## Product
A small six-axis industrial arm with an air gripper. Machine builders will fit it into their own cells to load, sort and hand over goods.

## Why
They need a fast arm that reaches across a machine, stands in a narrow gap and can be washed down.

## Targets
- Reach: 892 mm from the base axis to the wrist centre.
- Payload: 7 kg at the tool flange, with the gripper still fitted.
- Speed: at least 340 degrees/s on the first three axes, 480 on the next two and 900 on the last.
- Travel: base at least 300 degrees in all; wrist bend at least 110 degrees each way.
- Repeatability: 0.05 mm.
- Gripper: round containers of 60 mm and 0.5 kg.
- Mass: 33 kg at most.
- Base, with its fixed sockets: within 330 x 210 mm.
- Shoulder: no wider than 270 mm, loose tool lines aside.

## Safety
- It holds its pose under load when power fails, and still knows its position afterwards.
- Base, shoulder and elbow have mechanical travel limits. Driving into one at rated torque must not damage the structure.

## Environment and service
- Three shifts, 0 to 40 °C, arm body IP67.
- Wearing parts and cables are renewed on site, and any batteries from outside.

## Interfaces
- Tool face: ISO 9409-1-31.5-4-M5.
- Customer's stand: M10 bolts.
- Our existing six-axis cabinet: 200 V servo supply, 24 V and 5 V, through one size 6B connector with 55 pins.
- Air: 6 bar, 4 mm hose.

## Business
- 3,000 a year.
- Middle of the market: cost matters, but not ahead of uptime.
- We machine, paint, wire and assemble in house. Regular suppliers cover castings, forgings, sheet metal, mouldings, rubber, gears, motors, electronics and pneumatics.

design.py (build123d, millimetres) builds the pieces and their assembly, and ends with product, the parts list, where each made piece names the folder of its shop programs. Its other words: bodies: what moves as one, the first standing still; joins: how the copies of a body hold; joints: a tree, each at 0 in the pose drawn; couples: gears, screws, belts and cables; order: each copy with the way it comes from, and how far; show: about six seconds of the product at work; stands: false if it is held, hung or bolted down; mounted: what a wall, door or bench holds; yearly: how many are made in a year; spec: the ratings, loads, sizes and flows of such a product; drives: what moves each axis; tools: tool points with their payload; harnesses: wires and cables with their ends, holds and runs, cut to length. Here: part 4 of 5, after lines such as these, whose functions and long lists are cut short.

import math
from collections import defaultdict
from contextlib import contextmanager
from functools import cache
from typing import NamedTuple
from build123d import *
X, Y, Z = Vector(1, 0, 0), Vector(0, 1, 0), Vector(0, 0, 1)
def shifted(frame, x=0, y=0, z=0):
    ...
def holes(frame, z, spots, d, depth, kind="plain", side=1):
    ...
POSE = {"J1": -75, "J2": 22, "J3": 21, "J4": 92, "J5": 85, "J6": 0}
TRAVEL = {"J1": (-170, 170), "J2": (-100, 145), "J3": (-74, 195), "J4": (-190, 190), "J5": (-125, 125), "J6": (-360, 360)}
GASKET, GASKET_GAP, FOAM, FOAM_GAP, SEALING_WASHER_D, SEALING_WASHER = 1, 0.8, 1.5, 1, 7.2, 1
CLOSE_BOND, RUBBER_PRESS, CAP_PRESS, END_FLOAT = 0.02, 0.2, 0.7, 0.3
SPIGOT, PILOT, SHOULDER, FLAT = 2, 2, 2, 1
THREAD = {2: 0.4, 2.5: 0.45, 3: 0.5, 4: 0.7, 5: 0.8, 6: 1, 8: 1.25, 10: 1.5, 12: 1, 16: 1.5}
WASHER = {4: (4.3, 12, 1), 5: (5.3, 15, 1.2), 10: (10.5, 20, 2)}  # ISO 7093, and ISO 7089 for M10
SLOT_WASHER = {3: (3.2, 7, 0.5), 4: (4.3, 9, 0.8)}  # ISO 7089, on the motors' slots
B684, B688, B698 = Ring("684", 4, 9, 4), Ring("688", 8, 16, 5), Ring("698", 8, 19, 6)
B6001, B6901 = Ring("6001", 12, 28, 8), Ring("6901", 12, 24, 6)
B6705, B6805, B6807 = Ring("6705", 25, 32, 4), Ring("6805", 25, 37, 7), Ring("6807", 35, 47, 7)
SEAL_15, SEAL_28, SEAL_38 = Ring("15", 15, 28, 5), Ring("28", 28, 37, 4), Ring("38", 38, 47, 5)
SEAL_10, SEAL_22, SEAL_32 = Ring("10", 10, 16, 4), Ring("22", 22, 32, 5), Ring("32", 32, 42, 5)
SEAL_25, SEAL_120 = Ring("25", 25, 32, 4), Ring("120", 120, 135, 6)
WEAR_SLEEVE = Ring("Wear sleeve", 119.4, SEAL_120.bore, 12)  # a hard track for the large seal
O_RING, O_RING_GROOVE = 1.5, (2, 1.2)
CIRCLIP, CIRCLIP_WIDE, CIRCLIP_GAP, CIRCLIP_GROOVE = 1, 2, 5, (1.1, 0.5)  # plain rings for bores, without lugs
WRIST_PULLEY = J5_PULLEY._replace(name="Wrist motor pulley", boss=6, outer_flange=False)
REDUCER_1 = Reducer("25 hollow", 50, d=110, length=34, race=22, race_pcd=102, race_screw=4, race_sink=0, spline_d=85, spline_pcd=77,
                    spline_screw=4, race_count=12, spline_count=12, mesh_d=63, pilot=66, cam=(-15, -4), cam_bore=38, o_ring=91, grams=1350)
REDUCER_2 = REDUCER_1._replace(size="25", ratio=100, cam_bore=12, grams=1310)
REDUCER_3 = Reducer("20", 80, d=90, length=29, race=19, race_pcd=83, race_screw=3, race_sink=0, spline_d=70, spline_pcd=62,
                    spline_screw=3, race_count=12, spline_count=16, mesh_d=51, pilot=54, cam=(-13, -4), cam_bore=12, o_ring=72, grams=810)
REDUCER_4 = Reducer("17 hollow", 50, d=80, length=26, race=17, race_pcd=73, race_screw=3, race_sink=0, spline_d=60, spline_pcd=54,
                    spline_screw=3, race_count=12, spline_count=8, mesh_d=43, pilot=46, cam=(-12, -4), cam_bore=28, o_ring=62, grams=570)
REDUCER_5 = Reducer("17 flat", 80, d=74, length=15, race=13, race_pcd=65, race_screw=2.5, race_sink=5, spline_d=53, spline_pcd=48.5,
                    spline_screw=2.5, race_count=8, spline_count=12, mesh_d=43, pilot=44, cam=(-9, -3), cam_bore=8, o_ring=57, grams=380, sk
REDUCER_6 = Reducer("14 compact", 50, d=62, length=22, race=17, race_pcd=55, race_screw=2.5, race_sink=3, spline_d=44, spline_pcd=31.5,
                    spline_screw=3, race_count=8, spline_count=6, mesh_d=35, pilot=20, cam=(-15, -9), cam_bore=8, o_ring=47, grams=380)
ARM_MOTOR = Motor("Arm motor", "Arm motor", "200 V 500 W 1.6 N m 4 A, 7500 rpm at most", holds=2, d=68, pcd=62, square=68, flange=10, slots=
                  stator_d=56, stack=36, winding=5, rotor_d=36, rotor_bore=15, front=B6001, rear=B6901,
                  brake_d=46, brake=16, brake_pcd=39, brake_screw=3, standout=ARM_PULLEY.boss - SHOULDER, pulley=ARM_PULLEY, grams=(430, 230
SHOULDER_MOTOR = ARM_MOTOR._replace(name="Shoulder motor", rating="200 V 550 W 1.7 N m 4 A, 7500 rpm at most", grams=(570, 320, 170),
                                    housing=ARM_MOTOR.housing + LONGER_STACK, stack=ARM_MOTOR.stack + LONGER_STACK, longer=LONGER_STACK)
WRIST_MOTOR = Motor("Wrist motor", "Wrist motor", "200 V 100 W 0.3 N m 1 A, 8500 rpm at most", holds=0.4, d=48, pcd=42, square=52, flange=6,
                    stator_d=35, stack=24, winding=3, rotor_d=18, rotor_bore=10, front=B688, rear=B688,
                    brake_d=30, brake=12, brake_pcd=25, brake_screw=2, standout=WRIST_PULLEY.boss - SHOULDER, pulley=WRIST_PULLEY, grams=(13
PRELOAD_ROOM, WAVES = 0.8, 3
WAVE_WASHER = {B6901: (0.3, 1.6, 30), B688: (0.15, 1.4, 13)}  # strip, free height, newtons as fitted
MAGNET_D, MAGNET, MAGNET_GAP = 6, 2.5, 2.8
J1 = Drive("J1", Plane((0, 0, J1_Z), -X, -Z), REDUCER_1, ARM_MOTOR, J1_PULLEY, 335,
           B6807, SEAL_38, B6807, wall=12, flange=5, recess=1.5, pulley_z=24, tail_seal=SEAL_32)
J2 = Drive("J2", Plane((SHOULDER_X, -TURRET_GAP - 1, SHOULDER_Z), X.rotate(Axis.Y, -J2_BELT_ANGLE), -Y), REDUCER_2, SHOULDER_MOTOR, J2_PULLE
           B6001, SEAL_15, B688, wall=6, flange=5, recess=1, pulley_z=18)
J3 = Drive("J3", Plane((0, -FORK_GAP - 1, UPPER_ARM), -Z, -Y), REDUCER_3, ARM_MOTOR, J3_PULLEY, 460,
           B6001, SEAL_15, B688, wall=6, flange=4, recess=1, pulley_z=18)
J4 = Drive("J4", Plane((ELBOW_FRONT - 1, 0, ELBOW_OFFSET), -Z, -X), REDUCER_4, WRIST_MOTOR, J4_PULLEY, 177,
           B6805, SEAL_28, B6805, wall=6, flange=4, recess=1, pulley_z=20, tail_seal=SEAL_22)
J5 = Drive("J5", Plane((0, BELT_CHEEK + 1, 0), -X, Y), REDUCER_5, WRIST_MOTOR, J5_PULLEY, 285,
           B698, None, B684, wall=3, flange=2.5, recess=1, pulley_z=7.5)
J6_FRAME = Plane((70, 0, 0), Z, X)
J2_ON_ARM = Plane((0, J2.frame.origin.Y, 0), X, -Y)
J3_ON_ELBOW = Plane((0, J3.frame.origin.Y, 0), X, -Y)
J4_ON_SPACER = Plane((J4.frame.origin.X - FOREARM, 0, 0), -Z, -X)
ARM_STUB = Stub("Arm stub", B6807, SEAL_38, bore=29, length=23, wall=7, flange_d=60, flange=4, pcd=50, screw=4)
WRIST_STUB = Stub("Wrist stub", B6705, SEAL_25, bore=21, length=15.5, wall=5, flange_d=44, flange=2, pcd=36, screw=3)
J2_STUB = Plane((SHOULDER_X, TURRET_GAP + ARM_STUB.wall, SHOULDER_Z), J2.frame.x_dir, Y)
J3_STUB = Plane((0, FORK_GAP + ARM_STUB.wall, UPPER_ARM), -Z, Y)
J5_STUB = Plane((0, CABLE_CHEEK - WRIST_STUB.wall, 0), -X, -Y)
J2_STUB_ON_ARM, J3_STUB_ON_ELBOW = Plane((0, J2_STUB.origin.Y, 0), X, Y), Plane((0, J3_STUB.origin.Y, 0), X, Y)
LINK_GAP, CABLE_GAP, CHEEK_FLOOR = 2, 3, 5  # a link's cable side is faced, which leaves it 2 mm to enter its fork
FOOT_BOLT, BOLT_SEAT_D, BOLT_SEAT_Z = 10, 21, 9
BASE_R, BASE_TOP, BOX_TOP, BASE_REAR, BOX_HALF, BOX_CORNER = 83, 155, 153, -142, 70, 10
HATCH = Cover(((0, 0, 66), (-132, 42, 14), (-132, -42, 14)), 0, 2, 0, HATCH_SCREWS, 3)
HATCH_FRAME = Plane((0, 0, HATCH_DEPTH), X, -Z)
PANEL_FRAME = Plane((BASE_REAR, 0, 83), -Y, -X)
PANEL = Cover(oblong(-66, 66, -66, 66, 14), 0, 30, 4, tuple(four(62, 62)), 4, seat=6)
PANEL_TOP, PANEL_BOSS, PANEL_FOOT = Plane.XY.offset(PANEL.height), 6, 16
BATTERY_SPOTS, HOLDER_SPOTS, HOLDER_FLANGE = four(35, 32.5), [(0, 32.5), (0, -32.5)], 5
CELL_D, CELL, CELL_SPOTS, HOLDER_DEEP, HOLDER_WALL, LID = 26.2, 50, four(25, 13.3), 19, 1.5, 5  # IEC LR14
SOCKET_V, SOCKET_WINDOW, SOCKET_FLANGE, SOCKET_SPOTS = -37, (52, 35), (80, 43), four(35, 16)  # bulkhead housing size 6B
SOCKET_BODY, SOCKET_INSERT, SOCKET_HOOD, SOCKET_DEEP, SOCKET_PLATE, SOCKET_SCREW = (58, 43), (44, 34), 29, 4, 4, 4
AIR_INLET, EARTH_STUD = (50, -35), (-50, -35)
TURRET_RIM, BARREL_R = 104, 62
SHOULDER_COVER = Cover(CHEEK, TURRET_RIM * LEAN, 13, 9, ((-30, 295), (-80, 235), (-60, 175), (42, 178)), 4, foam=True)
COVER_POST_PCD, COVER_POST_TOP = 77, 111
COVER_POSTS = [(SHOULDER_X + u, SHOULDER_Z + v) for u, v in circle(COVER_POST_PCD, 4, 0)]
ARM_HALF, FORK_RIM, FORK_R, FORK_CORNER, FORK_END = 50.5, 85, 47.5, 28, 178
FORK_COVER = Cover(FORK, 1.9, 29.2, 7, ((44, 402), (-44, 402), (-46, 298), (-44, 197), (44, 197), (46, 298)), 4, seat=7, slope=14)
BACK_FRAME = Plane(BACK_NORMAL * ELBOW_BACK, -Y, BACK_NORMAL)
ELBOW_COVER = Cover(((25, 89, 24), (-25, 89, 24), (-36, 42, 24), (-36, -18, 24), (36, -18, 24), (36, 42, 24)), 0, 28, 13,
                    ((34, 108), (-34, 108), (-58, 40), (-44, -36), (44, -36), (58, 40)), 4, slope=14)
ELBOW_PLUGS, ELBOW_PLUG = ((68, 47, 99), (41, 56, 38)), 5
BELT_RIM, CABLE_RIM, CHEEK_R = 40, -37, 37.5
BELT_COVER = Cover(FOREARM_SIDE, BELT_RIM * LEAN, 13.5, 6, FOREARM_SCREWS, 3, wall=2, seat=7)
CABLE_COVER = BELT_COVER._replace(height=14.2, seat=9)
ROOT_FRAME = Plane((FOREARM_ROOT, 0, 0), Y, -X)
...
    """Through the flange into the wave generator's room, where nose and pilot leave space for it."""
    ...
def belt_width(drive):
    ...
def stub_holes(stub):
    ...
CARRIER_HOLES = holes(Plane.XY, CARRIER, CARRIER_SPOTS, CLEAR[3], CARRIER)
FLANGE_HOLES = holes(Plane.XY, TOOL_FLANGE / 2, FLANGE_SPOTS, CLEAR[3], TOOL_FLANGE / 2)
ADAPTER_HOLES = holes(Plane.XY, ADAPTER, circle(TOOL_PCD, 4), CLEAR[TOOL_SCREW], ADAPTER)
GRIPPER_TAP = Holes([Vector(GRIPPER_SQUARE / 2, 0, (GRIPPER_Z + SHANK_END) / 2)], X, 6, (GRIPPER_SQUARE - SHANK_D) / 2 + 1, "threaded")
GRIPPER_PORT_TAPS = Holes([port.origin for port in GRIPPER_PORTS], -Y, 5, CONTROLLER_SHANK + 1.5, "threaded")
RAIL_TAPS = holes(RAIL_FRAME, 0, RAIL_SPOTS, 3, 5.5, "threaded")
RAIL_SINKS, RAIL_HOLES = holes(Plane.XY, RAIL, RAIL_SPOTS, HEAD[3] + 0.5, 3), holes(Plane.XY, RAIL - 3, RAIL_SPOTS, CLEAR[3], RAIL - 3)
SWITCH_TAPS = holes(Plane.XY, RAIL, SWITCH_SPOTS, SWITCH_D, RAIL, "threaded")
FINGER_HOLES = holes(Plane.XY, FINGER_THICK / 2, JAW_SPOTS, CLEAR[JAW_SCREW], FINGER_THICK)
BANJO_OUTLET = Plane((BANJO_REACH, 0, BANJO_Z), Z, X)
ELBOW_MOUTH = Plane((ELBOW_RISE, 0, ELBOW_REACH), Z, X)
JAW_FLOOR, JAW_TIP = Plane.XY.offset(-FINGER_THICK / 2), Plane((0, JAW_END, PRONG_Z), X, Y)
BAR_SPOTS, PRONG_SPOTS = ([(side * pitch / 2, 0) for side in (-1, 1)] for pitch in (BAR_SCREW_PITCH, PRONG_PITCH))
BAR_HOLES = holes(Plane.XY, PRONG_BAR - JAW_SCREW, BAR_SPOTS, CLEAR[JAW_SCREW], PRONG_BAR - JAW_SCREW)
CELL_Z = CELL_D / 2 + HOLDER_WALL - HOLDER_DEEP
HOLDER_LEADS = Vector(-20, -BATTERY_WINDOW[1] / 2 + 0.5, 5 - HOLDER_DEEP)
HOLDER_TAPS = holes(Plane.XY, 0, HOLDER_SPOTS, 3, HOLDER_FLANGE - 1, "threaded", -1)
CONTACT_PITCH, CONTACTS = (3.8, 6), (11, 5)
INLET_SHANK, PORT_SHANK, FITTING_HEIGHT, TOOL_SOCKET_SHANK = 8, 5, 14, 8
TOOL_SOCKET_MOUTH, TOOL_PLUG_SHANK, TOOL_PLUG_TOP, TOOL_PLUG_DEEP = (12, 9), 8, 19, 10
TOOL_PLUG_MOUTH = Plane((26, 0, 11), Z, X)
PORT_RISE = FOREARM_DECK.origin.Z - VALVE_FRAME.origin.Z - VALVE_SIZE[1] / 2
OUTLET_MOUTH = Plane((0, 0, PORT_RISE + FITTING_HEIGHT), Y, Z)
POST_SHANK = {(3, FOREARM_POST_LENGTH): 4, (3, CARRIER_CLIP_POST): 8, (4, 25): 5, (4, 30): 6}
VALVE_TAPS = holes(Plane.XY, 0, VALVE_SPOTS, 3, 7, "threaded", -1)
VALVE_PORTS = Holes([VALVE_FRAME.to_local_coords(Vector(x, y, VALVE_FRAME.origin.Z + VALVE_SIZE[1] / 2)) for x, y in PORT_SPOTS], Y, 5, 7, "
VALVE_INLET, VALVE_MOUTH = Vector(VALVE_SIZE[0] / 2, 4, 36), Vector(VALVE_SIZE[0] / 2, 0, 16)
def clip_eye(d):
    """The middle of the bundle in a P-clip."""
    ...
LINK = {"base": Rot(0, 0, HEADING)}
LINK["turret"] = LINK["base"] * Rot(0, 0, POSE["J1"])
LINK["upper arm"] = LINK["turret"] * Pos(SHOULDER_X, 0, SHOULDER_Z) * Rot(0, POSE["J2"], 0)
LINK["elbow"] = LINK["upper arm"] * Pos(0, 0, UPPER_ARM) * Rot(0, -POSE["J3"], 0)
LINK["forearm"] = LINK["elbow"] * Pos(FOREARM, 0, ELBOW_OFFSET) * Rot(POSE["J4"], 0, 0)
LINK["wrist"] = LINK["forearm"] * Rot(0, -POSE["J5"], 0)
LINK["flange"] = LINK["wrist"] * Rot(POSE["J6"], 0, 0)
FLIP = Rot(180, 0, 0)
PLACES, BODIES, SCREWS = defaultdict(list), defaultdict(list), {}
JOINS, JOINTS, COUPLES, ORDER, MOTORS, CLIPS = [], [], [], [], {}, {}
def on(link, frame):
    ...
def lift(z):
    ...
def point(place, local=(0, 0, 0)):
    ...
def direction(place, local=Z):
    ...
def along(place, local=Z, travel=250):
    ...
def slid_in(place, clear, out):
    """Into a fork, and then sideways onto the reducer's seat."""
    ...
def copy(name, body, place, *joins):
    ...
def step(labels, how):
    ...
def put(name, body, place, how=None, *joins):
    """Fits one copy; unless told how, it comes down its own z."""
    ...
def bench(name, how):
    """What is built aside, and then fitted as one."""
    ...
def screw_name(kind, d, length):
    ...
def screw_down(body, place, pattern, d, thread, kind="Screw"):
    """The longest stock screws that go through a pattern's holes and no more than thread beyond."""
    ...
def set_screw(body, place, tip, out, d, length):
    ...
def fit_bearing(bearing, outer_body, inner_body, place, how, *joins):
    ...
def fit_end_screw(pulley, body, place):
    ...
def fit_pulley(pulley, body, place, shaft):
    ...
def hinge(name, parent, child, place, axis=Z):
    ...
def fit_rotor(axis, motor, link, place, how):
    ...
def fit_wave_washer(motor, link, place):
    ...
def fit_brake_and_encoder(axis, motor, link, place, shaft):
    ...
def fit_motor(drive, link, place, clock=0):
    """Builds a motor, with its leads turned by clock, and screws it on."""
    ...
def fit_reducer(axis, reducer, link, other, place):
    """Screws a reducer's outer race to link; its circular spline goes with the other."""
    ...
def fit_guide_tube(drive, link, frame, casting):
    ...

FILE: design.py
def fit_drive(drive, link, driven, clock=0):
    """The input cartridge, which also bolts the reducer to its wall, then motor and belt.

    No belt is prised over a flange: the pulley whose flange lies outside follows it, and the motor is then drawn back in its slots.
    """
    axis, place, spin = drive.name, on(link, drive.frame), f"{drive.name} input"
    inside, top, seat = along(place, -Z), drive.wall + drive.flange, place * lift(drive.pulley_z)
    with bench(f"{axis} cartridge", along(place)):
        housing = put(f"{axis} input housing", link, place)
        ring = fit_bearing(drive.bearing, link, spin, place * lift(drive.bearing_z), inside)
        behind = place * lift(drive.bearing_z - CIRCLIP)
        put(f"Circlip {drive.bearing.d}", link, behind, inside, (housing, "snap"))
        shaft = copy(f"{axis} input shaft", spin, place, (ring, "press"))
        seals = [copy(f"Lip seal {drive.seal.name}", link, behind * FLIP, (housing, "press"))] if drive.seal else []
        for label in (*seals, shaft) if drive.hollow else (shaft, *seals):  # no seal passes a hollow shaft's collar
            step([label], inside)
        cam = put(f"{axis} wave generator", spin, place, inside, (shaft, "press"))
        JOINS.append([shaft, fit_bearing(drive.tail, driven, spin, place * lift(drive.tail_z), inside), "press"])
        if grease_port(drive).points:
            screw_down(link, place, grease_port(drive)._replace(depth=0), 3, 6, "Button screw")
        if not drive.pulley.outer_flange:
            fit_pulley(drive.pulley, spin, seat, shaft)
    screw_down(link, place, holes(Plane.XY, top, spline_spots(drive), 0, top), drive.reducer.spline_screw, 2 * drive.reducer.spline_screw)
    belt_place = seat * lift(drive.pulley.cheek + 0.5)
    if drive is J4:
        carrier = place * lift(CARRIER_Z)
        put("J4 motor carrier", link, carrier)
        screw_down(link, carrier, CARRIER_HOLES, 3, 7)
        belt = put("J4 belt", link, belt_place)
        fit_motor(drive, link, carrier * Pos(drive.centres, 0, CARRIER) * FLIP)
    else:
        fit_motor(drive, link, on(link, drive.motor_frame) * lift(drive.motor.flange), clock)
        belt = put(f"{axis} belt", link, belt_place)
    if drive.pulley.outer_flange:
        fit_pulley(drive.pulley, spin, seat, shaft)
    if drive.motor.pulley.outer_flange:
        fit_pulley(drive.motor.pulley, f"{axis} rotor", MOTORS[axis]["place"] * lift(drive.motor.standout), MOTORS[axis]["shaft"])
    hinge(spin, link, spin, place)
    turn = Vector(next(joint["axis"] for joint in JOINTS if joint["name"] == axis)).dot(Vector(direction(place)))
    wheels = [f"{pulley.name}-{len(PLACES[pulley.name])}" for pulley in (drive.motor.pulley, drive.pulley)]
    COUPLES.append({"follows": spin, "drive": axis, "ratio": -round(turn) * drive.reducer.ratio, "between": [cam, f"{axis} flexspline-1"], "unit": True})
    COUPLES.append({"follows": f"{axis} rotor", "drive": spin, "between": wheels, "belt": belt})


def fit_support_bearing(stub, link, other, place, housing):
    ring = fit_bearing(stub.bearing, link, other, place * lift(-stub.length), along(place), (housing, "press"))
    if stub.seal:
        put(f"Lip seal {stub.seal.name}", link, place * lift(stub.bearing.width + 0.5 - stub.length), None, (housing, "press"))
    return ring


def fit_stub(stub, link, frame, ring):
    put(stub.name, link, on(link, frame), None, (ring, "glue"))
    screw_down(link, on(link, frame), stub_holes(stub), stub.screw, stub.wall, "Screw" if stub is ARM_STUB else "Button screw")


def fit_stop_pads(stop, link, casting):
    """The second pad is the first one turned over."""
    low, high = TRAVEL[stop.joint]
    top, out = (J1_POCKET.line[1], J1_POCKET.out) if stop is J1_STOP else (stop.mouth, stop.out)
    for angle, side in ((low - OVERTRAVEL, 1), (high + OVERTRAVEL, -1)):
        middle = top.rotate(Axis((0, 0, 0), stop.axis), 0 if stop is J1_STOP else -angle) - out * pad_height(stop) / 2
        hub = stop.axis * middle.dot(stop.axis)
        put(f"{stop.joint} stop pad", link, on(link, Plane(hub, middle - hub, stop.axis * side)) * lift(-pad_height(stop) / 2),
            along(LINK[link], out), (casting, "glue"))


def fit_stop_pin(stop, link, seat, casting):
    tip = on(link, seat) * lift(0.5 - STOP_BOSS - ARM_STUB.wall - CABLE_GAP - stop.groove)
    put(f"{stop.joint} stop pin", link, tip, None, (casting, "press"))


def fit_clip(hold, link, place, d=TRUNK_D, on_stud=False):
    label = put(f"Cable clip {d}", link, place)
    if on_stud:
        put("Lock nut", link, place * lift(CLIP_TAB))
    else:
        screw_down(link, place, holes(Plane.XY, CLIP_TAB, [(0, 0)], 0, CLIP_TAB), CLIP_SCREW, 4.5)
    CLIPS[hold] = {"by": label, "at": point(place, clip_eye(d)), "along": direction(place, X)}


def fit_gasket(name, cover, link, rim, turned_over=False):
    put(name, link, rim * lift(cover.gap / 2) * (FLIP if turned_over else Location()) * lift(-cover.gasket / 2), along(rim))


def screw_spots(cover, mirrored):
    return [(u, -v if mirrored else v) for u, v in rim_spots(cover)]


def fit_cover(name, gasket, cover, link, rim, mirrored=False):
    fit_gasket(gasket, cover, link, rim, mirrored)
    if cover.foam:
        step([copy("Sealing washer", link, rim * Pos(*spot)) for spot in screw_spots(cover, mirrored)], along(rim))
    put(name, link, rim * lift(cover.gap))
    screw_cover(cover, link, rim, mirrored)


def screw_cover(cover, link, rim, mirrored=False, kind="Screw"):
    grip = cover.gap + cover.seat
    screw_down(link, rim, holes(Plane.XY, grip, screw_spots(cover, mirrored), 0, grip), cover.screw, 1.75 * cover.screw, kind)


hinge("J1", "base", "turret", on("base", J1.frame), -Z)
hinge("J2", "turret", "upper arm", LINK["upper arm"], Y)
hinge("J3", "upper arm", "elbow", LINK["elbow"], -Y)
hinge("J4", "elbow", "forearm", on("elbow", J4.frame), -Z)
hinge("J5", "forearm", "wrist", LINK["wrist"], -Y)
hinge("J6", "wrist", "flange", on("wrist", J6_FRAME))

# J1: the turret comes down into the base with its reducer, and is bolted from below.
put("Base", "base", LINK["base"])
put("Lip seal 120", "base", LINK["base"] * lift(NECK_SEAL_SEAT.z0), None, ("Base-1", "press"))
fit_stop_pads(J1_STOP, "base", "Base-1")
put("Stop slider", "base", LINK["base"] * lift(BASE_TOP - J1_POCKET.depth))  # the turret shuts it in
with bench("turret", along(LINK["turret"])):
    put("Turret", "turret", LINK["turret"])
    put(WEAR_SLEEVE.name, "turret", LINK["turret"] * lift(SLEEVE_Z), along(LINK["turret"], -Z), ("Turret-1", "press"))
    fit_guide_tube(J1, "turret", J1.frame, "Turret-1")
    fit_reducer("J1", REDUCER_1, "turret", ("base", on("base", J1.frame)), on("turret", J1.frame))
fit_drive(J1, "base", "turret")

# J2 and J3: the reducer side is bolted first, the stub second.
with bench("upper arm", slid_in(LINK["turret"], Y * (J2.recess + 1), Z * 200)):
    fit_stop_pads(J2_STOP, "upper arm", put("Upper arm", "upper arm", LINK["upper arm"]))
    fit_reducer("J2", REDUCER_2, "upper arm", ("turret", on("turret", J2.frame)), on("upper arm", J2_ON_ARM))
    support = fit_support_bearing(ARM_STUB, "upper arm", "turret", on("upper arm", J2_STUB_ON_ARM), "Upper arm-1")
fit_drive(J2, "turret", "upper arm", 90)
fit_stub(ARM_STUB, "turret", J2_STUB, support)
fit_stop_pin(J2_STOP, "turret", J2_STOP_SEAT, "Turret-1")

with bench("elbow", slid_in(LINK["upper arm"], Y * (J3.recess + 0.4), Z * 200)):
    fit_stop_pads(J3_STOP, "elbow", put("Elbow housing", "elbow", LINK["elbow"]))
    fit_reducer("J3", REDUCER_3, "elbow", ("upper arm", on("upper arm", J3.frame)), on("elbow", J3_ON_ELBOW))
    support = fit_support_bearing(ARM_STUB, "elbow", "upper arm", on("elbow", J3_STUB_ON_ELBOW), "Elbow housing-1")
    screw_down("elbow", LINK["elbow"], PLUG_TAPS._replace(depth=0), ELBOW_PLUG, 8)
fit_drive(J3, "upper arm", "elbow")
fit_stub(ARM_STUB, "upper arm", J3_STUB, support)
fit_stop_pin(J3_STOP, "upper arm", J3_STOP_SEAT, "Upper arm-1")

# J4: forearm and spacer are bolted to the elbow through its open back.
with bench("forearm", along(LINK["forearm"], X)):
    put("Forearm", "forearm", LINK["forearm"])
    put(f"O-ring {ROOT_RING}", "forearm", on("forearm", ROOT_FRAME) * lift(-O_RING_GROOVE[1] / 2))
    put("Forearm spacer", "forearm", LINK["forearm"], along(LINK["forearm"], -X))
    screw_down("forearm", LINK["forearm"], ROOT_HOLES, ROOT_SCREW, ROOT_WALL)
    step([copy("Well cap", "forearm", on("forearm", Plane(mouth, Y, X)), ("Forearm spacer-1", "press")) for mouth in ROOT_WELLS.points], along(LINK["forearm"], -X))
    screw_down("forearm", LINK["forearm"], GREASE_TAP._replace(depth=0), GREASE_TAP.d, 6, "Button screw")
    fit_guide_tube(J4, "forearm", J4_ON_SPACER, "Forearm spacer-1")
    fit_reducer("J4", REDUCER_4, "forearm", ("elbow", on("elbow", J4.frame)), on("forearm", J4_ON_SPACER))
fit_drive(J4, "elbow", "forearm")

# J5: the wrist goes into the fork without its motor, and so without wires.
with bench("wrist", slid_in(LINK["wrist"], -Y * (J5.recess + 0.5), X * 200)):
    fit_stop_pads(J5_STOP, "wrist", put("Wrist body", "wrist", LINK["wrist"]))
    put("Tie mount", "wrist", on("wrist", TIE_MOUNT), {"path": [direction(LINK["wrist"], way) for way in (-TIE_MOUNT.origin, -Y * 80)]}, ("Wrist body-1", "glue"))
    fit_reducer("J5", REDUCER_5, "wrist", ("forearm", on("forearm", J5.frame)), on("wrist", J5.frame))
    support = fit_support_bearing(WRIST_STUB, "wrist", "forearm", on("wrist", J5_STUB), "Wrist body-1")
fit_drive(J5, "forearm", "wrist")
fit_stub(WRIST_STUB, "forearm", J5_STUB, support)
put(screw_name("Screw", J5_STOP.pin, J5_STOP.length), "forearm", on("forearm", J5_STOP_SEAT))

# J6: the motor is built and tested on the bench, and goes in from the front; its leads are drawn out through the stub.
J6_MOTOR, J6_OUTPUT = on("wrist", J6_MOTOR_FRAME), on("flange", J6_FRAME)
with bench("J6 motor", along(J6_MOTOR)):
    put("J6 motor housing", "wrist", J6_MOTOR)
    j6_stator = put("Wrist motor stator", "wrist", J6_MOTOR, None, ("J6 motor housing-1", "press"))
    fit_wave_washer(WRIST_MOTOR, "wrist", J6_MOTOR)
    j6_shaft, j6_rotor = fit_rotor("J6", WRIST_MOTOR, "wrist", J6_MOTOR, along(J6_MOTOR))
    with bench("J6 front shield", along(J6_MOTOR)):
        put("J6 front shield", "wrist", J6_MOTOR)
        front_ring = fit_bearing(B688, "wrist", "J6 rotor", J6_MOTOR * lift(J6_BEARING_Z), along(J6_MOTOR, -Z), ("J6 front shield-1", "press"))
        put(f"Circlip {B688.d}", "wrist", J6_MOTOR * lift(J6_BEARING_Z - CIRCLIP), along(J6_MOTOR, -Z), ("J6 front shield-1", "snap"))
    screw_down("wrist", J6_MOTOR, holes(Plane.XY, J6_HEADS, J6_CASE_SPOTS, 0, J6_HEADS - J6_JOINT), J6_SCREW, 2.5)
    j6_brake, j6_board = fit_brake_and_encoder("J6", WRIST_MOTOR, "wrist", J6_MOTOR, j6_shaft)
    put(f"Lip seal {SEAL_10.name}", "wrist", J6_MOTOR, None, ("J6 front shield-1", "press"))
    put("J6 wave generator", "J6 rotor", on("wrist", J6_FRAME))
    fit_end_screw(WRIST_PULLEY, "J6 rotor", J6_MOTOR * lift(WRIST_MOTOR.standout))
screw_down("wrist", J6_MOTOR, holes(Plane.XY, J6_HEADS, J6_BOLTS, 0, J6_HEADS - J6_SEAT), J6_SCREW, 5.5)
fit_reducer("J6", REDUCER_6, "wrist", ("flange", J6_OUTPUT), on("wrist", J6_FRAME))
put("Tool flange", "flange", J6_OUTPUT)
screw_down("flange", J6_OUTPUT, FLANGE_HOLES, REDUCER_6.spline_screw, 5)
JOINS.append([j6_shaft, front_ring, "press"])
COUPLES.append({"follows": "J6 rotor", "drive": "J6", "ratio": REDUCER_6.ratio + 1, "between": ["J6 wave generator-1", "J6 circular spline-1"], "unit": True})
MOTORS["J6"] = dict(motor=WRIST_MOTOR, place=J6_MOTOR, shaft=j6_shaft, stator=j6_stator, rotor=j6_rotor, brake=j6_brake, board=j6_board)

# Valve, sockets and the harness's clips.
VALVE = on("forearm", VALVE_FRAME)
put("Valve", "forearm", VALVE)
screw_down("forearm", LINK["forearm"], SHELF_HOLES, 3, 6)
for spot in PORT_SPOTS:
    put("Grommet", "forearm", on("forearm", shifted(FOREARM_DECK, *spot)), None, ("Forearm-1", "press"))
OUTLETS = [on("forearm", shifted(FOREARM_DECK, *spot, -PORT_RISE)) for spot in OUTLET_SPOTS]
for outlet in OUTLETS:
    put("Air outlet", "forearm", outlet)
put("Exhaust", "forearm", on("forearm", shifted(FOREARM_DECK, *EXHAUST_SPOT, -PORT_RISE)))
TOOL_SOCKET = on("forearm", shifted(FOREARM_DECK, *TOOL_SOCKET_SPOT))
put("Tool socket", "forearm", TOOL_SOCKET)
fit_clip("turret", "turret", on("turret", TURRET_CLIP))
fit_clip("fork", "upper arm", on("upper arm", FORK_CLIP))
ELBOW_POST = on("elbow", J4.frame) * Pos(*CARRIER_POST_SPOT, CARRIER_Z + CARRIER)
put("Post M3x50", "elbow", ELBOW_POST)
fit_clip("elbow", "elbow", ELBOW_POST * lift(CARRIER_CLIP_POST) * Rot(0, 0, 165), LIMB_D)
put("Post M3x20", "forearm", on("forearm", FOREARM_POST))
fit_clip("forearm", "forearm", on("forearm", FOREARM_POST) * lift(FOREARM_POST_LENGTH), LIMB_D)
fit_clip("cheek", "forearm", on("forearm", CHEEK_CLIP), BRANCH_D)
fit_gasket("Bottom gasket", HATCH, "base", on("base", HATCH_FRAME))
with bench("bottom plate", along(on("base", HATCH_FRAME))):
    put("Bottom plate", "base", on("base", HATCH_FRAME) * lift(GASKET_GAP))
    put("Clinch stud", "base", on("base", BASE_CLIP) * lift(-HATCH.height), along(on("base", HATCH_FRAME)), ("Bottom plate-1", "press"))
    fit_clip("base", "base", on("base", BASE_CLIP), on_stud=True)
screw_cover(HATCH._replace(seat=HATCH.height), "base", on("base", HATCH_FRAME), kind="Button screw")

# The connector cover, with socket, air inlet, earth screw and cells.
CONNECTORS = on("base", PANEL_FRAME) * lift(GASKET_GAP)
SOCKET, HOLDER = CONNECTORS * SOCKET_FRAME.location, CONNECTORS * BATTERY_FRAME.location * lift(FOAM_GAP)
INLET, EARTH = CONNECTORS * shifted(PANEL_TOP, *AIR_INLET).location, CONNECTORS * Pos(EARTH_TAP.points[0]) * FLIP
fit_gasket("Connector gasket", PANEL, "base", on("base", PANEL_FRAME))
with bench("connector cover", along(CONNECTORS)):
    put("Connector cover", "base", CONNECTORS)
    put("Robot socket", "base", SOCKET)
    screw_down("base", SOCKET, holes(Plane.XY, SOCKET_PLATE, SOCKET_SPOTS, 0, SOCKET_PLATE), SOCKET_SCREW, PANEL_BOSS)
    put("Air inlet", "base", INLET)
    earth_screw = put(screw_name("Screw", 4, 6), "base", EARTH)
    put("Battery gasket", "base", HOLDER * lift(-(FOAM_GAP + FOAM) / 2))
    put("Battery holder", "base", HOLDER)
    screw_down("base", CONNECTORS, HOLDER_HOLES, 3, FOAM_GAP + 3)
    for u, v in CELL_SPOTS:
        put("Cell", "base", HOLDER * Pos(u, v, CELL_Z) * Rot(0, math.copysign(90, v), 0) * lift(-CELL / 2), along(HOLDER))
    lid = HOLDER * lift(HOLDER_FLANGE + FOAM_GAP)
    put("Battery gasket", "base", lid * lift(-(FOAM_GAP + FOAM) / 2))
    put("Battery lid", "base", lid)
    screw_down("base", lid, holes(Plane.XY, CAP_FLANGE, BATTERY_SPOTS, 0, CAP_FLANGE + HOLDER_FLANGE + 2 * FOAM_GAP), 3, PANEL_BOSS)
screw_cover(PANEL, "base", on("base", PANEL_FRAME))

# The arm's covers.
for side, hand, post_length in ((-1, "Right", 25), (1, "Left", 30)):
    cheek_rim = on("turret", outward(side * TURRET_RIM))
    post_spots = [(x, -side * z) for x, z in COVER_POSTS]
    post_top = COVER_POST_TOP - TURRET_RIM
    step([copy(f"Post M4x{post_length}", "turret", cheek_rim * Pos(*spot, post_top - post_length)) for spot in post_spots], along(cheek_rim))
    fit_cover(f"{hand} shoulder cover", "Shoulder gasket", SHOULDER_COVER, "turret", cheek_rim, mirrored=side > 0)
    step([copy("Sealing washer", "turret", cheek_rim * Pos(*spot, post_top + POST_HOLES.depth)) for spot in post_spots], along(cheek_rim))
    post_grip = POST_HOLES.depth + SEALING_WASHER
    screw_down("turret", cheek_rim, holes(Plane.XY, post_top + post_grip, post_spots, 0, post_grip), 4, 7, "Button screw")
for turn, name in ((0, "Fork belt cover"), (180, "Fork cable cover")):
    fit_cover(name, "Fork gasket", FORK_COVER, "upper arm", LINK["upper arm"] * Rot(0, 0, turn) * outward(-FORK_RIM).location)
fit_cover("Elbow cover", "Elbow gasket", ELBOW_COVER, "elbow", on("elbow", BACK_FRAME))
fit_cover("Forearm belt cover", "Forearm gasket", BELT_COVER, "forearm", on("forearm", outward(BELT_RIM)))
fit_cover("Forearm cable cover", "Forearm gasket", CABLE_COVER, "forearm", on("forearm", outward(CABLE_RIM)))

TOOL = J6_OUTPUT * lift(TOOL_FLANGE)
with bench("adapter", along(TOOL)):
    put("Tool adapter", "flange", TOOL)
    put("Dowel", "flange", TOOL * Pos(TOOL_PCD / 2, 0, -TOOL_DOWEL), along(TOOL, -Z), ("Tool adapter-1", "press"))
screw_down("flange", TOOL, ADAPTER_HOLES, TOOL_SCREW, 8)
JAWS = {"jaw": TOOL * Pos(0, PIVOT_Y, PIVOT_Z), "second jaw": TOOL * Rot(0, 0, 180) * Pos(0, PIVOT_Y, PIVOT_Z)}
FINGERS = ("Driven finger", "Second finger")
with bench("gripper", along(TOOL)):
    step([copy("Gripper body", "flange", TOOL), *[copy(finger, jaw, JAWS[jaw]) for finger, jaw in zip(FINGERS, JAWS)]], along(TOOL))
    for jaw, pivot in JAWS.items():
        put("Jaw plate", jaw, pivot, along(pivot, Y))
        screw_down(jaw, pivot, FINGER_HOLES, JAW_SCREW, 6)
        tip = pivot * JAW_TIP.location
        with bench(f"hook of the {jaw}", along(tip)):
            bar = put("Prong bar", jaw, tip)
            roots = [pivot * Pos(x, JAW_END, PRONG_Z) for x, _ in PRONG_SPOTS]
            prongs = [put("Prong", jaw, root, along(tip), (bar, "weld")) for root in roots]  # TIG, from the bar's back, dressed flush
            for prong, root in zip(prongs, roots):
                put("Prong sleeve", jaw, root, {"along": prong}, (prong, "press"))
        screw_down(jaw, tip, BAR_HOLES, JAW_SCREW, 6)
        hinge(jaw, "flange", jaw, pivot, X)
        JOINTS[-1]["range"] = [0, 90]
    ELBOWS = [TOOL * port.location * BANJO_OUTLET.location for port in GRIPPER_PORTS]
    for port, elbow in zip(GRIPPER_PORTS, ELBOWS):
        controller = put("Speed controller", "flange", TOOL * port.location)
        put("Hose elbow", "flange", elbow, {"path": [direction(elbow, Z * (PLUG_IN + 1)), direction(TOOL, -Y * 100)]}, (controller, "press"))
    rail = TOOL * RAIL_FRAME.location
    put("Switch rail", "flange", rail)
    screw_down("flange", rail, RAIL_HOLES, 3, 4)
    SWITCHES = [rail * Pos(*spot, RAIL) for spot in SWITCH_SPOTS]
    step([copy("Switch", "flange", switch) for switch in SWITCHES], along(rail))
    GRIPPER_TIES = {}
    for (line, mount), d in zip(GRIPPER_TIE_MOUNTS.items(), (HOSE_D, LEAD_D)):
        label = put("Tie mount", "flange", TOOL * mount.location, None, ("Gripper body-1", "glue"))
        GRIPPER_TIES[line] = {"tie": label, "at": point(TOOL * mount.location, Z * (TIE_BRIDGE + d)), "along": direction(TOOL)}
set_screw("flange", TOOL, Vector(SHANK_D / 2 - FLAT, 0, GRIPPER_TAP.points[0].Z), X, GRIPPER_TAP.d, 8)
OUTLET_ELBOWS = [outlet * OUTLET_MOUTH.location for outlet in OUTLETS]
for k, elbow in enumerate(OUTLET_ELBOWS, 1):
    put("Hose elbow", "forearm", elbow, None, (f"Air outlet-{k}", "press"))
COUPLES.append({"follows": "second jaw", "drive": "jaw", "ratio": 1, "between": ["Second finger-1", "Driven finger-1"]})

# The switches' leads are tied to the forearm, and turn back to the plug in its tool socket.
LEAD_SEAT = on("forearm", FOREARM_TIE.seat)
LEAD_TIE = {"by": put("Forearm tie", "forearm", LINK["forearm"], {"in_place": "tied"}, ("Forearm-1", "tie")),
            "at": point(LEAD_SEAT, Z * LEADS_D / 2), "along": direction(LEAD_SEAT, X)}
TOOL_PLUG = TOOL_SOCKET * lift(FITTING_HEIGHT) * Rot(0, 0, 180)
put("Tool plug", "forearm", TOOL_PLUG)

# The rating plate and the floor bolts.
put("Rating plate", "base", on("base", plate_frame()), None, ("Base-1", "glue"))
FLOOR_BOLTS = []

for spot in FOOT_HOLES.points:
    dropped = slid_in(LINK["base"], Z * 40, Y * math.copysign(300, spot.Y))
    put(f"Washer M{FOOT_BOLT}", "base", LINK["base"] * Pos(spot), dropped)
    FLOOR_BOLTS.append(put("Floor bolt", "base", LINK["base"] * Pos(spot + Z * WASHER[FOOT_BOLT][2]), dropped))


# ================================================================ wiring
#
# The controller stands in its own cabinet; all rails come in at the robot socket.
#   Motors     200 V three-phase from its six-axis amplifier, behind its breaker: 4 A each to J1 to J3 (6.4 A for a second),
#              1 A each to J4 to J6 (2.3 A). The screw in the connector cover and each stator have an earth wire of their own,
#              0.08 ohm at J6; from the stator the earth goes through bare, screwed faces to the link that carries it.
#   Brakes     24 V, 1.5 A in all, from its stop unit. The stop buttons and the fence open that unit's two contactors,
#              which cuts the amplifier and lets the six spring brakes close.
#   Encoders   5 V, 0.3 A in all, and a screened RS-485 pair each to its axis card; 6 V from the four cells keeps the turn counts,
#              through the 0.5 A fuse in their holder. The cabinet fuses the 5 V and 24 V rails.
#   Tool       24 V, 0.7 A and six inputs at the tool socket; one output switches the valve, 20 mA.
#   Air        6 bar from the inlet to the valve, and from its two outlets to the gripper; the exhaust leaves by a silencer outside.
#   Switches   24 V, 10 mA each, through the tool socket: its pins 1, 3 and 4 are +24V, IN1 and IN2. Their leads loop over the wrist.
# The arm's harness is finished and tested on the bench, and drawn in from the base. It is of loose, fine-stranded PTFE wires that slide
# on each other as it twists, and it is renewed at each overhaul. Motors and tool socket bring their own leads, with latched plugs under a cover.

ENDS, RUNS, WIRES, PAIRS, HARNESSES, SOCKET_PINS = {}, [], [], [], [], {}
HOLDS = {name: clip for name, clip in CLIPS.items() if name != "cheek"}
LAID = CLIPS["cheek"]["by"]  # the last clip: the arm's harness follows it, and the plugs are then joined
PHASES = (("U", "red"), ("V", "white"), ("W", "black"))
EARTH_WIRE = "AWG20 flex PTFE 600 V green-yellow"
BRAKE_CORES = (("BRAKE+", "orange"), ("BRAKE-", "blue"))
ENCODER_CORES = (("+5V", "red", 0.05), ("GND", "black", 0.05), ("VBAT", "violet", 0.001))
TOOL_CORES = (("+24V", "AWG26 flex PTFE brown", 0.7), ("0V", "AWG26 flex PTFE blue", 0.7), *[(f"IN{k}", "AWG28 flex PTFE grey", 0.01) for k in range(1, 7)])


def end(copy_name, by, place, at, out, row=Y, **more):
    return {"on": copy_name, "by": by, "at": point(place, at), "out": direction(place, out), "row": direction(place, row), **more}


def led(link, *points):
    return [point(LINK[link], p) for p in points]


def run(start, length, points, finish, cover=None):
    via = [start, length, *points, finish]
    RUNS.append({"via": via, "cover": cover} if cover else via)


def socket_pin():
    """The robot socket's next free crimp contact."""
    spot = GridLocations(*CONTACT_PITCH, *CONTACTS).locations[len(SOCKET_PINS)].position
    SOCKET_PINS[str(len(SOCKET_PINS) + 1)] = point(SOCKET, spot - Z * SOCKET_DEEP)
    return str(len(SOCKET_PINS))


def plug_pair(name, by, link, against, at, out, row):
    """Lists the arm's half, whose wires leave along out, and gives the half that mates with it."""
    ENDS[name] = end(against, by, LINK[link], at, out, row)
    return ENDS[name] | {"out": direction(LINK[link], -out), "mates": f"Arm.{name}", "after": LAID}


def data_pair(start, pins, finish):
    cores = zip(("A", "B", "SCREEN"), pins, "456", ("white", "grey", "bare"))
    return {"kind": "2x0.05 screened twisted torsion robot cable", "d": 1.7, "from": start, "to": finish,
            "cores": [[net, first, second, colour, 0.03] for net, first, second, colour in cores]}


ENDS["socket"] = end("Robot socket-1", "ferrule", SOCKET, (0, 0, -SOCKET_DEEP), -Z, X, pins=SOCKET_PINS)
ENDS["earth"] = end(earth_screw, "ring M4", EARTH, (0, 0, 0), X, Z)
ENDS["cells"] = end("Battery holder-1", "lead", HOLDER, HOLDER_LEADS, -Y, X, pitch=2)
ENDS["inlet"] = end("Air inlet-1", "fitting", INLET, (0, 0, -INLET_SHANK), -Z)
ENDS["valve"] = end("Valve-1", "JST PH 2", VALVE, VALVE_MOUTH, X)
ENDS["valve air"] = end("Valve-1", "fitting", VALVE, VALVE_INLET, X)

# What each motor's power and signal plugs lie against, where they meet the arm's, and the way that the arm's wires leave them.
PLUGS = {"J1": ("base", "Arm motor housing-1", (-137.6, -3, 88), (-134, -17, 88), -Z, Y),
         "J2": ("turret", "Turret-1", (38.2, 74, 222), (14, 74, 197), Y, Z),
         "J3": ("upper arm", "Upper arm-1", (24.2, 64, 218), (-26, 64, 218), Y, Z),
         "J4": ("elbow", "Wrist motor cap-1", (-29.5, 6, 44), (-29, -6, 44), Z, Y),
         "J5": ("forearm", "Forearm-1", (-168, -18, -36.5), (-156, -18, -37), Y, X),
         "J6": ("forearm", "Wrist motor cap-2", (-105, -42, -1), (-105, -41.5, -13), -X, Z)}
# The free lengths of its stator's, brake's and encoder's leads, and a point that they pass.
LEADS = {"J1": ((75, 65, 75), (-140, -4, 126)), "J2": ((120, 100, 85), (-2, 30, 196)), "J3": ((100, 80, 80), (0, 22, 193)),
         "J4": ((80, 60, 95), (-24, 0, 6)), "J5": ((95, 80, 70), (-146, -40, -16))}

brake_pins, supply_pins = [f"socket.{socket_pin()}" for _ in BRAKE_CORES], [f"socket.{socket_pin()}", f"socket.{socket_pin()}", "cells.1"]
WIRES += [["PE", f"socket.{socket_pin()}", "earth.1", EARTH_WIRE], ["GND", "cells.2", supply_pins[1], "AWG28 flex PTFE black", 0.001]]
for k, (axis, parts) in enumerate(MOTORS.items()):
    motor, place, beyond = parts["motor"], parts["place"], len(MOTORS) - k
    gauge, amps, housing = ("AWG26", 1, "Micro-Fit 2x3") if motor is WRIST_MOTOR else ("AWG20", 4, "Mini-Fit 2x3")
    (link, against, power_at, signal_at, out, row), power, signal = PLUGS[axis], f"{axis} power", f"{axis} signal"
    ends = {"stator": end(parts["stator"], "lead", place, stator_leads(motor), -Z, pitch=1.5),
            "brake": end(parts["brake"], "lead", place, brake_leads(motor), X, pitch=1.5, after=parts["brake"]),
            "encoder": {"board": parts["board"], "ref": "J1", "after": parts["board"]},
            "power": plug_pair(power, housing, link, against, power_at, out, row),
            "signal": plug_pair(signal, "DF11 2x3", link, against, signal_at, out, row)}
    wires = []
    for pin, (net, *wire) in enumerate([*[(axis + phase, f"{gauge} flex PTFE 600 V {colour}", amps) for phase, colour in PHASES], ("PE", EARTH_WIRE)], 1):
        WIRES.append([net, f"socket.{socket_pin()}", f"{power}.{pin}", *wire])
        wires.append([net, f"power.{pin}", f"stator.{pin}", *wire])
    for pin, (net, colour) in enumerate(BRAKE_CORES, 1):
        WIRES.append([net, brake_pins[pin - 1], f"{power}.{4 + pin}", f"AWG26 flex PTFE 600 V {colour}", 0.25 * beyond])
        wires.append([net, f"power.{4 + pin}", f"brake.{pin}", f"AWG26 flex PTFE 600 V {colour}", 0.25])
    for pin, (net, colour, load) in enumerate(ENCODER_CORES, 1):
        WIRES.append([net, supply_pins[pin - 1], f"{signal}.{pin}", f"AWG28 flex PTFE {colour}", round(load * beyond, 3)])
        wires.append([net, f"signal.{pin}", f"encoder.{pin}", f"AWG28 flex PTFE {colour}", load])
    if k % 2 == 0:
        screen_pin = socket_pin()
    PAIRS.append(data_pair("socket", (socket_pin(), socket_pin(), screen_pin), signal))
    brake_pins, supply_pins = [f"{power}.5", f"{power}.6"], [f"{signal}.{pin}" for pin in (1, 2, 3)]
    harness = {"name": f"{axis} leads", "after": parts["stator"], "ends": ends, "wires": wires, "cables": [data_pair("signal", "456", "encoder")]}
    if axis in LEADS:
        lengths, way = LEADS[axis]
        runs = [[unit, length, *led(link, way), plug] for unit, length, plug in zip(ends, lengths, ("power", "power", "signal"))]
        HARNESSES.append(harness | {"runs": runs})
    else:
        # The tie is threaded as an open loop before the motor goes in, and then drawn tight by its tail through the stub.
        tie = {"tie": "Tie mount-1", "at": point(on("wrist", TIE_MOUNT), Z * 5.8), "along": direction(LINK["wrist"], Z)}
        runs = [["stator", 40, *led("wrist", (-2, 0, 22), (-6, -5, 28)), "wrist"], ["brake", 28, *led("wrist", (-11, -4, 27)), "wrist"],
                ["encoder", 33, *led("wrist", (-19, -3, 27)), "wrist"],
                {"via": ["wrist", 112, *led("wrist", (-6, -21, 1)), *led("forearm", (0, -34, 0), (-16, -46, -4)), "cheek"], "cover": "braid"},
                ["cheek", 38, "power"], ["cheek", 41, "signal"]]
        ends["power"]["fitted_in_place"] = True  # once the stator's leads are through their hole in the housing
        HARNESSES.append(harness | {"holds": {"wrist": tie, "cheek": CLIPS["cheek"]}, "runs": runs})

WIRES += [[net, f"socket.{socket_pin()}", f"valve.{pin}", f"AWG28 flex PTFE {colour}", 0.02] for pin, net, colour in ((1, "VALVE+", "pink"), (2, "VALVE-", "blue"))]
WIRES += [[net, f"socket.{socket_pin()}", f"tool.{pin}", *wire] for pin, (net, *wire) in enumerate(TOOL_CORES, 1)]
HARNESSES.append({"name": "Tool leads", "after": "Tool socket-1", "runs": [["socket", 50, "plug"]],
                  "ends": {"socket": end("Tool socket-1", "lead", TOOL_SOCKET, (0, 0, -TOOL_SOCKET_SHANK), -Z, pitch=1.2),
                           "plug": plug_pair("tool", "DF11 2x4", "forearm", "Valve-1", (-157, -18.5, 13), -Z, X)},
                  "wires": [[net, f"plug.{pin}", f"socket.{pin}", *wire] for pin, (net, *wire) in enumerate(TOOL_CORES, 1)]})

# In the base.
HOLDS["panel"] = {"at": point(LINK["base"], (-130, -26, 31)), "along": direction(LINK["base"], Vector(2, -1, -1).normalized())}
run("socket", 54, led("base", (-148, -7, 43)), "panel")
run("inlet", 160, led("base", (-140, -47, 38), (-105, -20, 14)), "base")
run("socket", 65, led("base", (-152, 10, 48), (-160, 26, 47)), "earth")
run("cells", 80, led("base", (-153, 12, 58), (-145, -12, 50)), "panel")
run("panel", 60, led("base", (-143, -14, 52)), "J1 power")
run("panel", 65, led("base", (-143, -26, 56)), "J1 signal")
run("panel", 85, led("base", (-100, -22, 16)), "base", "braid")

# Along the axes of J1 to J4.
run("base", 385, led("base", (-20, 0, 11), (2, 0, 35), (0, 0, 110)) + led("turret", (-8, 18, 165), (-22, 58, 205), (-14, 85, 236)), "turret", "braid")
run("turret", 460, led("turret", (38, 100, 292), (60, 108, 314), (77, 85, 332)) + led("upper arm", (0, 50, 0), (0, 15, 35), (0, 22, 130), (0, 66, 225)), "fork", "braid")
run("fork", 300, led("upper arm", (0, 88, 340), (0, 102, 380), (0, 75, 402)) + led("elbow", (-6, 36, -12), (-28, 24, 4), (-16, 36, 40)), "elbow", "braid")
run("elbow", 400, led("elbow", (-10, 18, 106), (-22, -14, 98), (5, -8, 76), (50, 0, 75), (120, 0, 75)), "forearm", "braid")

# To the plugs and the valve.
for plug, side, lengths in (("power", 1, (85, 110, 80, 70, 100)), ("signal", -1, (115, 115, 90, 70, 105))):
    run("turret", lengths[0], led("turret", (14 + 4 * side, 104, 226 + 8 * side)), f"J2 {plug}")
    run("fork", lengths[1], led("upper arm", (4 * side, 80, 258), (20 * side, 100, 232)), f"J3 {plug}")
    run("elbow", lengths[2], led("elbow", (-16, 22, 84), (-30, 6 * side + 2, 78)), f"J4 {plug}")
    run("forearm", lengths[3], led("forearm", (-156, 10, -20)), f"J5 {plug}")
    run("forearm", lengths[4], led("forearm", (-150, -6, -10), (-142, -34, 5 * side - 9)), f"J6 {plug}")
run("forearm", 70, led("forearm", (-145, 8, 4), (-138, 8, 17)), "valve")
run("forearm", 75, led("forearm", (-150, 1, 0), (-134, -3, 14)), "valve air")
run("forearm", 55, led("forearm", (-160, -10, -12)), "tool")

HOSE = {"kind": "black PU hose", "d": HOSE_D}
HARNESSES.append({"name": "Arm", "after": LAID, "ends": ENDS, "holds": HOLDS, "runs": RUNS, "wires": WIRES,
                  "cables": [*PAIRS, {**HOSE, "from": "inlet", "to": "valve air"}]})

# The gripper's hoses rise from the valve's outlets, loop over the wrist, and are tied to the gripper's side.
STATES, hose_ends, hose_runs = ("open", "shut"), {}, []
for k, (state, outlet, elbow, apart, tail) in enumerate(zip(STATES, OUTLET_ELBOWS, ELBOWS, (-7, 7), (120, 140)), 1):
    hose_ends[f"{state} outlet"] = end(f"Hose elbow-{len(ELBOWS) + k}", "fitting", outlet, ELBOW_MOUTH.origin, X)
    hose_ends[f"{state} port"] = end(f"Hose elbow-{k}", "fitting", elbow, ELBOW_MOUTH.origin, X)
    loop = led("forearm", (-185 + apart, 80, 60), (-140, 150, 35), (-55, 130, 20)) + led("wrist", (70, 45 + apart, -32))
    hose_runs.append([f"{state} outlet", 560, *loop, "gripper", tail, point(TOOL, (-26, -12, 92)), point(TOOL, (-22, -48, 78)), f"{state} port"])
HARNESSES.append({"name": "Gripper hoses", "ends": hose_ends, "holds": {"gripper": GRIPPER_TIES["hoses"]}, "runs": hose_runs,
                  "cables": [{**HOSE, "from": f"{state} outlet", "to": f"{state} port"} for state in STATES]})

# The switches' leads, from the gripper to the forearm's tie, and back to the tool socket.
PLUG_ENTRY = TOOL_PLUG_MOUTH.offset(-TOOL_PLUG_DEEP).origin
HARNESSES.append({
    "name": "Switch leads", "holds": {"gripper": GRIPPER_TIES["leads"], "forearm": LEAD_TIE},
    "ends": {**{state: end(f"Switch-{k}", "lead", switch, (0, 0, SWITCH_TOP), Z) for k, (state, switch) in enumerate(zip(STATES, SWITCHES), 1)},
             "plug": end("Tool plug-1", "ferrule", TOOL_PLUG, PLUG_ENTRY, X,
                         pins={pin: point(TOOL_PLUG, PLUG_ENTRY + Y * y) for pin, y in (("1", 0), ("3", -1.5), ("4", 1.5))})},
    "cables": [{"kind": "2x0.14 black PUR torsion robot cable", "d": LEAD_D, "from": state, "to": "plug",
                "cores": [["SWITCH+", "1", "1", "brown", 0.01], [f"{state.upper()}-", "2", str(k + 2), "blue", 0.01]]}
               for k, state in enumerate(STATES, 1)],
    "runs": [*[[state, length, point(TOOL, (24, 44, 76)), point(TOOL, (26, 12, 86)), "gripper"] for state, length in zip(STATES, (110, 135))],
             ["gripper", 540, *led("wrist", (100, 5, 32)), *led("forearm", (-70, 30, 130), (-125, 40, 200), (-165, 35, 110)), "forearm"],
             ["forearm", 185, *led("forearm", (-240, 26, 50), (-257, 7, 54), (-238, -12, 58)), "plug"]]})


# ================================================================ the pieces

YELLOW, GREY = "#e3d400 paint", "#55585a paint"


def made(material, finish, *names):
    return {name: {"folder": name.lower().replace(" ", "_"), "material": material, "finish": finish} for name in names}


def bought(sold_as, material, finish, grams, *threads):
    return {"bought": sold_as, "material": material, "finish": finish, "grams": grams} | ({"threads": sum(threads, [])} if threads else {})


def female(pattern):
    return [{"male": False, "d": pattern.d, "pitch": THREAD[pattern.d], "from": list(p), "to": list(p - pattern.out * pattern.depth)} for p in pattern.points]


def male(d, length):
    return [{"male": True, "d": d, "pitch": THREAD[d], "from": [0, 0, 0], "to": [0, 0, -length]}]


def both(part):
    return [f"{motor.size} {part}" for motor in (ARM_MOTOR, WRIST_MOTOR)]


GRIPPER = "180 degree angular gripper: double-acting air cylinder, 25 bore, 6 bar, with rack and pinions"
PIECES = {
    **made("aluminium A356", GREY, "Base"),
    **made("aluminium A356", YELLOW, "Turret", "Upper arm", "Elbow housing", "Forearm spacer", "Forearm", "Wrist body"),
    **made("aluminium A380", GREY, "Connector cover"),
    **made("aluminium A380", YELLOW, "Right shoulder cover", "Left shoulder cover", "Fork belt cover", "Fork cable cover", "Elbow cover",
           "Forearm belt cover", "Forearm cable cover"),
    **made("rubber NBR", "#b0a400 plastic", "Fork gasket", "Elbow gasket", "Forearm gasket"),
    **made("rubber NBR", "black rubber", "Bottom gasket", "Connector gasket"),
    **made("foam", "#b0a400 plastic", "Shoulder gasket"),  # closed-cell EPDM
    **made("foam", "black rubber", "Battery gasket"),
    **made("rubber", "black rubber", *[f"{stop.joint} stop pad" for stop in (J1_STOP, J2_STOP, J3_STOP, J5_STOP)]),  # urethane, 95 Shore A
    **made("aluminium 5052-H32", "aluminium", "Rating plate"),
    **made("mild steel S235", "zinc steel", "Bottom plate"),
    **made("aluminium 6061-T6", "aluminium", *both("flange"), *both("housing"), *both("shield"), "Shoulder motor housing", "J6 motor housing", "J6 front shield",
           *[f"J{k} input housing" for k in range(1, 6)], "J4 motor carrier", "Magnet cup", "Tool adapter", "Jaw plate"),
    **made("alloy steel 42CrMo4", "steel", *both("shaft"), "Shoulder motor shaft", *[f"J{k} input shaft" for k in range(1, 6)], "Arm stub", "Wrist stub"),
    **made("stainless steel 303", "stainless steel", "Tool flange", "Stop slider"),
    **made("stainless steel 304", "blackened steel", "Prong", "Prong bar"),
    **made("PBT-GF30 V0", "#c0281e plastic", *both("cap")),
    **made("acetal (POM)", "white plastic", "J1 guide tube", "J4 guide tube"),
    **made("ABS", "black plastic", "Battery lid"),
    **made("FR4", "green", "Encoder board"),
    "Encoder magnet": bought(f"encoder magnet {MAGNET_D} x {MAGNET}, NdFeB N35SH, diametrically magnetised", "steel", "chrome", 0.5),
    "Forearm tie": bought(f"cable tie {TIE_WIDE} x 400", "PA6", "black plastic", 2) | {"flexible": True},
    "Dowel": {"bought": f"ISO2338 {TOOL_DOWEL}x{2 * TOOL_DOWEL}"},
    **{f"{stop.joint} stop pin": bought(f"hardened pull dowel ISO 8735 {stop.pin} m6 x {stop.length}", "steel", "steel", round(stop.pin**2 * stop.length / 178))
       for stop in (J2_STOP, J3_STOP)},
    "Floor bolt": bought(f"socket-head floor bolt M{FOOT_BOLT}, class 12.9, zinc flake coated, length to suit the stand", "steel", "zinc steel", 19),
    f"Washer M{FOOT_BOLT}": {"bought": f"ISO7089 M{FOOT_BOLT}"},
    **{f"Washer M{d}": bought(f"large washer ISO 7093 M{d}", "steel", "zinc steel", grams) for d, grams in ((4, 0.8), (5, 1.5))},
    **{f"Slot washer M{d}": {"bought": f"ISO7089 M{d}"} for d in SLOT_WASHER},
    WEAR_SLEEVE.name: bought(f"shaft wear sleeve {WEAR_SLEEVE.bore}x{WEAR_SLEEVE.d}x{WEAR_SLEEVE.width}, hard, plunge-ground", "stainless steel 420", "stainless steel", 11),
    "Prong sleeve": bought(f"silicone tube {PRONG_D - RUBBER_PRESS} x {PRONG_SLEEVE_D}", "silicone", "clear", 1.5),
    "Well cap": bought(f"sealing end cap {WELL_D}x{END_CAP}", "rubber NBR", "black rubber", 0.5),
    "Sealing washer": bought("bonded sealing washer M4, steel with an NBR lip", "steel", "zinc steel", 0.2),
    "Grommet": bought(f"sealing grommet {PORT_STEM} in {GROMMET_D}", "rubber NBR", "black rubber", 0.5),
    "Clinch stud": {"bought": f"STUD M{CLIP_SCREW}x{CLIP_STUD}"},
    "Lock nut": {"bought": f"ISO10511 M{CLIP_SCREW}"},
    "Battery holder": bought("panel battery holder for 4 C cells, 6 V, with spring contacts, 0.5 A resettable fuse and leads", "ABS", "black plastic", 35, female(HOLDER_TAPS)),
    "Cell": bought("alkaline C cell LR14 1.5 V", "steel", "black paint", 68),
    "Robot socket": bought("heavy-duty panel socket size 6B, 55 crimp pins, 250 V 10 A, IP67 with its flange seal", "aluminium", "grey paint", 160),
    "Tool socket": bought("M12 panel socket, 12 pins, 30 V 1.5 A, IP67", "brass", "chrome", 18, male(16, TOOL_SOCKET_SHANK),
                          female(holes(Plane.XY, FITTING_HEIGHT, [(0, 0)], *TOOL_SOCKET_MOUTH))),
    "Tool plug": bought(f"M12 angled plug, 12 pins, IP67, with a seal for two {LEAD_D} mm leads", "PBT-GF30", "black plastic", 20,
                        male(TOOL_SOCKET_MOUTH[0], TOOL_PLUG_SHANK)),
    "Air inlet": bought("bulkhead push-in fitting M10 for 4 mm hose, with sealing ring", "brass", "chrome", 12, male(10, INLET_SHANK)),
    "Air outlet": bought("long push-in fitting M5 for 4 mm hose", "brass", "chrome", 11, male(5, PORT_SHANK)),
    "Exhaust": bought("long exhaust silencer M5 with non-return valve", "brass", "chrome", 9, male(5, PORT_SHANK)),
    "Valve": bought("5/2 solenoid valve 24 V 0.5 W on its block", "aluminium", "aluminium", 80, female(VALVE_TAPS), female(VALVE_PORTS)),
    "Gripper body": bought(GRIPPER, "aluminium", "aluminium", 190, female(GRIPPER_TAP), female(GRIPPER_PORT_TAPS), female(RAIL_TAPS)),
    "Speed controller": bought("banjo speed controller M5, meter-out, push-in 4 mm", "brass", "chrome", 9, male(5, CONTROLLER_SHANK)),
    "Hose elbow": bought("plug-in elbow for 4 mm hose", "PBT-GF30", "light grey plastic", 2),
    "Switch rail": bought(f"the gripper's holder for two M{SWITCH_D} switches", "aluminium", "aluminium", 8, female(SWITCH_TAPS)),
    "Switch": bought(f"magnetic reed switch M{SWITCH_D}, 24 V 0.1 A, with lock nut and 1 m lead", "brass", "chrome", 6, male(SWITCH_D, SWITCH_SHANK)),
    **{finger: bought(GRIPPER, "steel", "steel", 28) for finger in FINGERS},
    "Tie mount": bought("self-adhesive cable tie mount 10 x 10", "PA6", "black plastic", 0.3),
}
for d in (TRUNK_D, LIMB_D, BRANCH_D):
    PIECES[f"Cable clip {d}"] = bought(f"P-clip {d} mm", "PA6", "white plastic", 1)
for d, length in POST_SHANK:
    PIECES[f"Post M{d}x{length}"] = bought(f"hexagon spacer M{d} x {length}, male and female", "steel", "zinc steel", round(d * length / 14),
                                           male(d, POST_SHANK[d, length]), female(holes(Plane.XY, length, [(0, 0)], d, 10)))
for motor in (ARM_MOTOR, SHOULDER_MOTOR, WRIST_MOTOR):
    kit = f"frameless AC servo motor {motor.stator_d} x {motor.stack}, {motor.rating}"
    PIECES[f"{motor.name} stator"] = bought(kit, "steel", "copper", motor.grams[0])
    PIECES[f"{motor.name} rotor"] = bought(kit, "steel", "steel", motor.grams[1])
for motor in (ARM_MOTOR, WRIST_MOTOR):
    brake = f"spring-applied brake {motor.brake_d}, {motor.holds} N m, 24 V 6 W"
    PIECES[f"{motor.size} brake"] = bought(brake, "steel", "blackened steel", motor.grams[2], female(board_taps(motor)))
    strip, free, newtons = WAVE_WASHER[motor.rear]
    washer = f"bearing preload wave washer {motor.rear.d} x {strip}, {WAVES} waves, free height {free}, {newtons} N at {PRELOAD_ROOM}"
    PIECES[f"Wave washer {motor.rear.name}"] = bought(washer, "spring steel", "steel", round(motor.rear.d * strip / 24, 2)) | {"flexible": True}
    PIECES[f"{motor.size} brake disc"] = bought(brake, "steel", "steel", round(motor.grams[2] / 12))
for axis, reducer in zip(POSE, (REDUCER_1, REDUCER_2, REDUCER_3, REDUCER_4, REDUCER_5, REDUCER_6)):
    unit = f"strain wave reducer size {reducer.size}, {reducer.ratio}:1, with sealed crossed-roller bearing"
    cam = round(math.pi / 4 * (reducer.mesh_d**2 - reducer.cam_bore**2) * (reducer.cam[1] - reducer.cam[0]) * 0.0068)
    spline = (reducer.grams - cam) // (3 if "flat" in reducer.size else 2)
    PIECES[f"{axis} flexspline"] = bought(unit, "steel", "blackened steel", reducer.grams - cam - spline)
    PIECES[f"{axis} circular spline"] = bought(unit, "steel", "blackened steel", spline, female(spline_taps(reducer)))
    PIECES[f"{axis} wave generator"] = bought(unit, "steel", "steel", cam)
    PIECES[f"O-ring {reducer.o_ring}"] = {"bought": f"ORING {reducer.o_ring}x{O_RING}"}
for drive in (J1, J2, J3, J4, J5):
    profile = f"{drive.pulley.pitch}M-{belt_width(drive):.0f}"
    PIECES[f"{drive.name} belt"] = bought(f"timing belt HTD {drive.belt}-{profile}", "rubber CR", "black rubber", round(drive.belt * drive.pulley.pitch * belt_width(drive) / 1300))
    for pulley in (drive.pulley, drive.motor.pulley):
        metal, density = ("aluminium", 0.0027) if pulley.screw else ("steel", 0.0078)
        grams = round(math.pi * (pulley.r**2 - pulley.bore**2 / 4) * pulley.width * density)
        PIECES[pulley.name] = bought(f"timing pulley HTD {pulley.teeth}-{profile}, one flange, D bore {pulley.bore}", metal, metal, grams)
for ring, share in (("inner", 0.35), ("outer", 0.65)):
    for bearing in (B684, B688, B6001, B6901, B6805):
        PIECES[f"Bearing {bearing.name} {ring} ring"] = {"bought": f"BEARING {bearing.name}"}
    for bearing, grams in ((B6705, 7), (B6807, 29)):
        PIECES[f"Bearing {bearing.name} {ring} ring"] = bought(f"sealed ball bearing {bearing.bore}x{bearing.d}x{bearing.width}", "steel", "steel", round(share * grams))
    # J5 has no room for a lip seal: this bearing closes its grease room toward the belt.
    sealed = f"ball bearing {B698.name}-2RS {B698.bore}x{B698.d}x{B698.width}, with two contact seals"
    PIECES[f"Bearing {B698.name} {ring} ring"] = bought(sealed, "steel", "steel", round(share * 7, 1))
for d, spring in ((B688.d, 1.3), (B698.d, 2), (B6001.d, 2), (B6805.d, 2), (B6807.d, 2)):
    circlip = f"circlip for a bore of {d}, without lugs, {CIRCLIP_WIDE} x {CIRCLIP}, free diameter {d + spring}"
    PIECES[f"Circlip {d}"] = bought(circlip, "spring steel", "blackened steel", round(d / 22, 1)) | {"flexible": True}
for seal in (SEAL_10, SEAL_15, SEAL_22, SEAL_25, SEAL_28, SEAL_32, SEAL_38, SEAL_120):
    PIECES[f"Lip seal {seal.name}"] = bought(f"radial shaft seal {seal.bore}x{seal.d}x{seal.width}", "rubber NBR", "black rubber", round(seal.d / 7))
for name, (kind, d, length) in SCREWS.items():
    standard = {"Screw": "ISO4762", "Button screw": "ISO7380", "Set screw": "ISO4026"}[kind]
    PIECES[name] = {"bought": f"{standard} M{d}x{length}", "finish": "blackened steel"}

# Rated and peak N m: the lesser of what motor, belt and reducer at 80 % give, and the reducer's limits for average and repeated peak torque.
# Then degrees a second, which short moves at full load do not reach. J2 and J3 run in oil, for their 6,300 and 6,900 rpm.
RATINGS = {"J1": (72, 127, 450), "J2": (140, 204, 380), "J3": (61, 96, 520), "J4": (19, 44, 550), "J5": (19, 29, 545), "J6": (10, 23, 1000)}
PAYLOAD_KG = 7


def copies(name, piece):
    return [place * piece for place in PLACES[name]]


if __name__ == "__main__":
    assembly = Compound(children=[
        *copies("Base", make_base()),  # Base
        *copies("Turret", make_turret()),  # Turret
        *copies("Upper arm", make_upper_arm()),  # Upper arm
        *copies("Elbow housing", make_elbow_housing()),  # Elbow housing
        *copies("Forearm spacer", make_forearm_spacer()),  # Forearm spacer
        *copies("Forearm", make_forearm()),  # Forearm
        *copies("Wrist body", make_wrist_body()),  # Wrist body
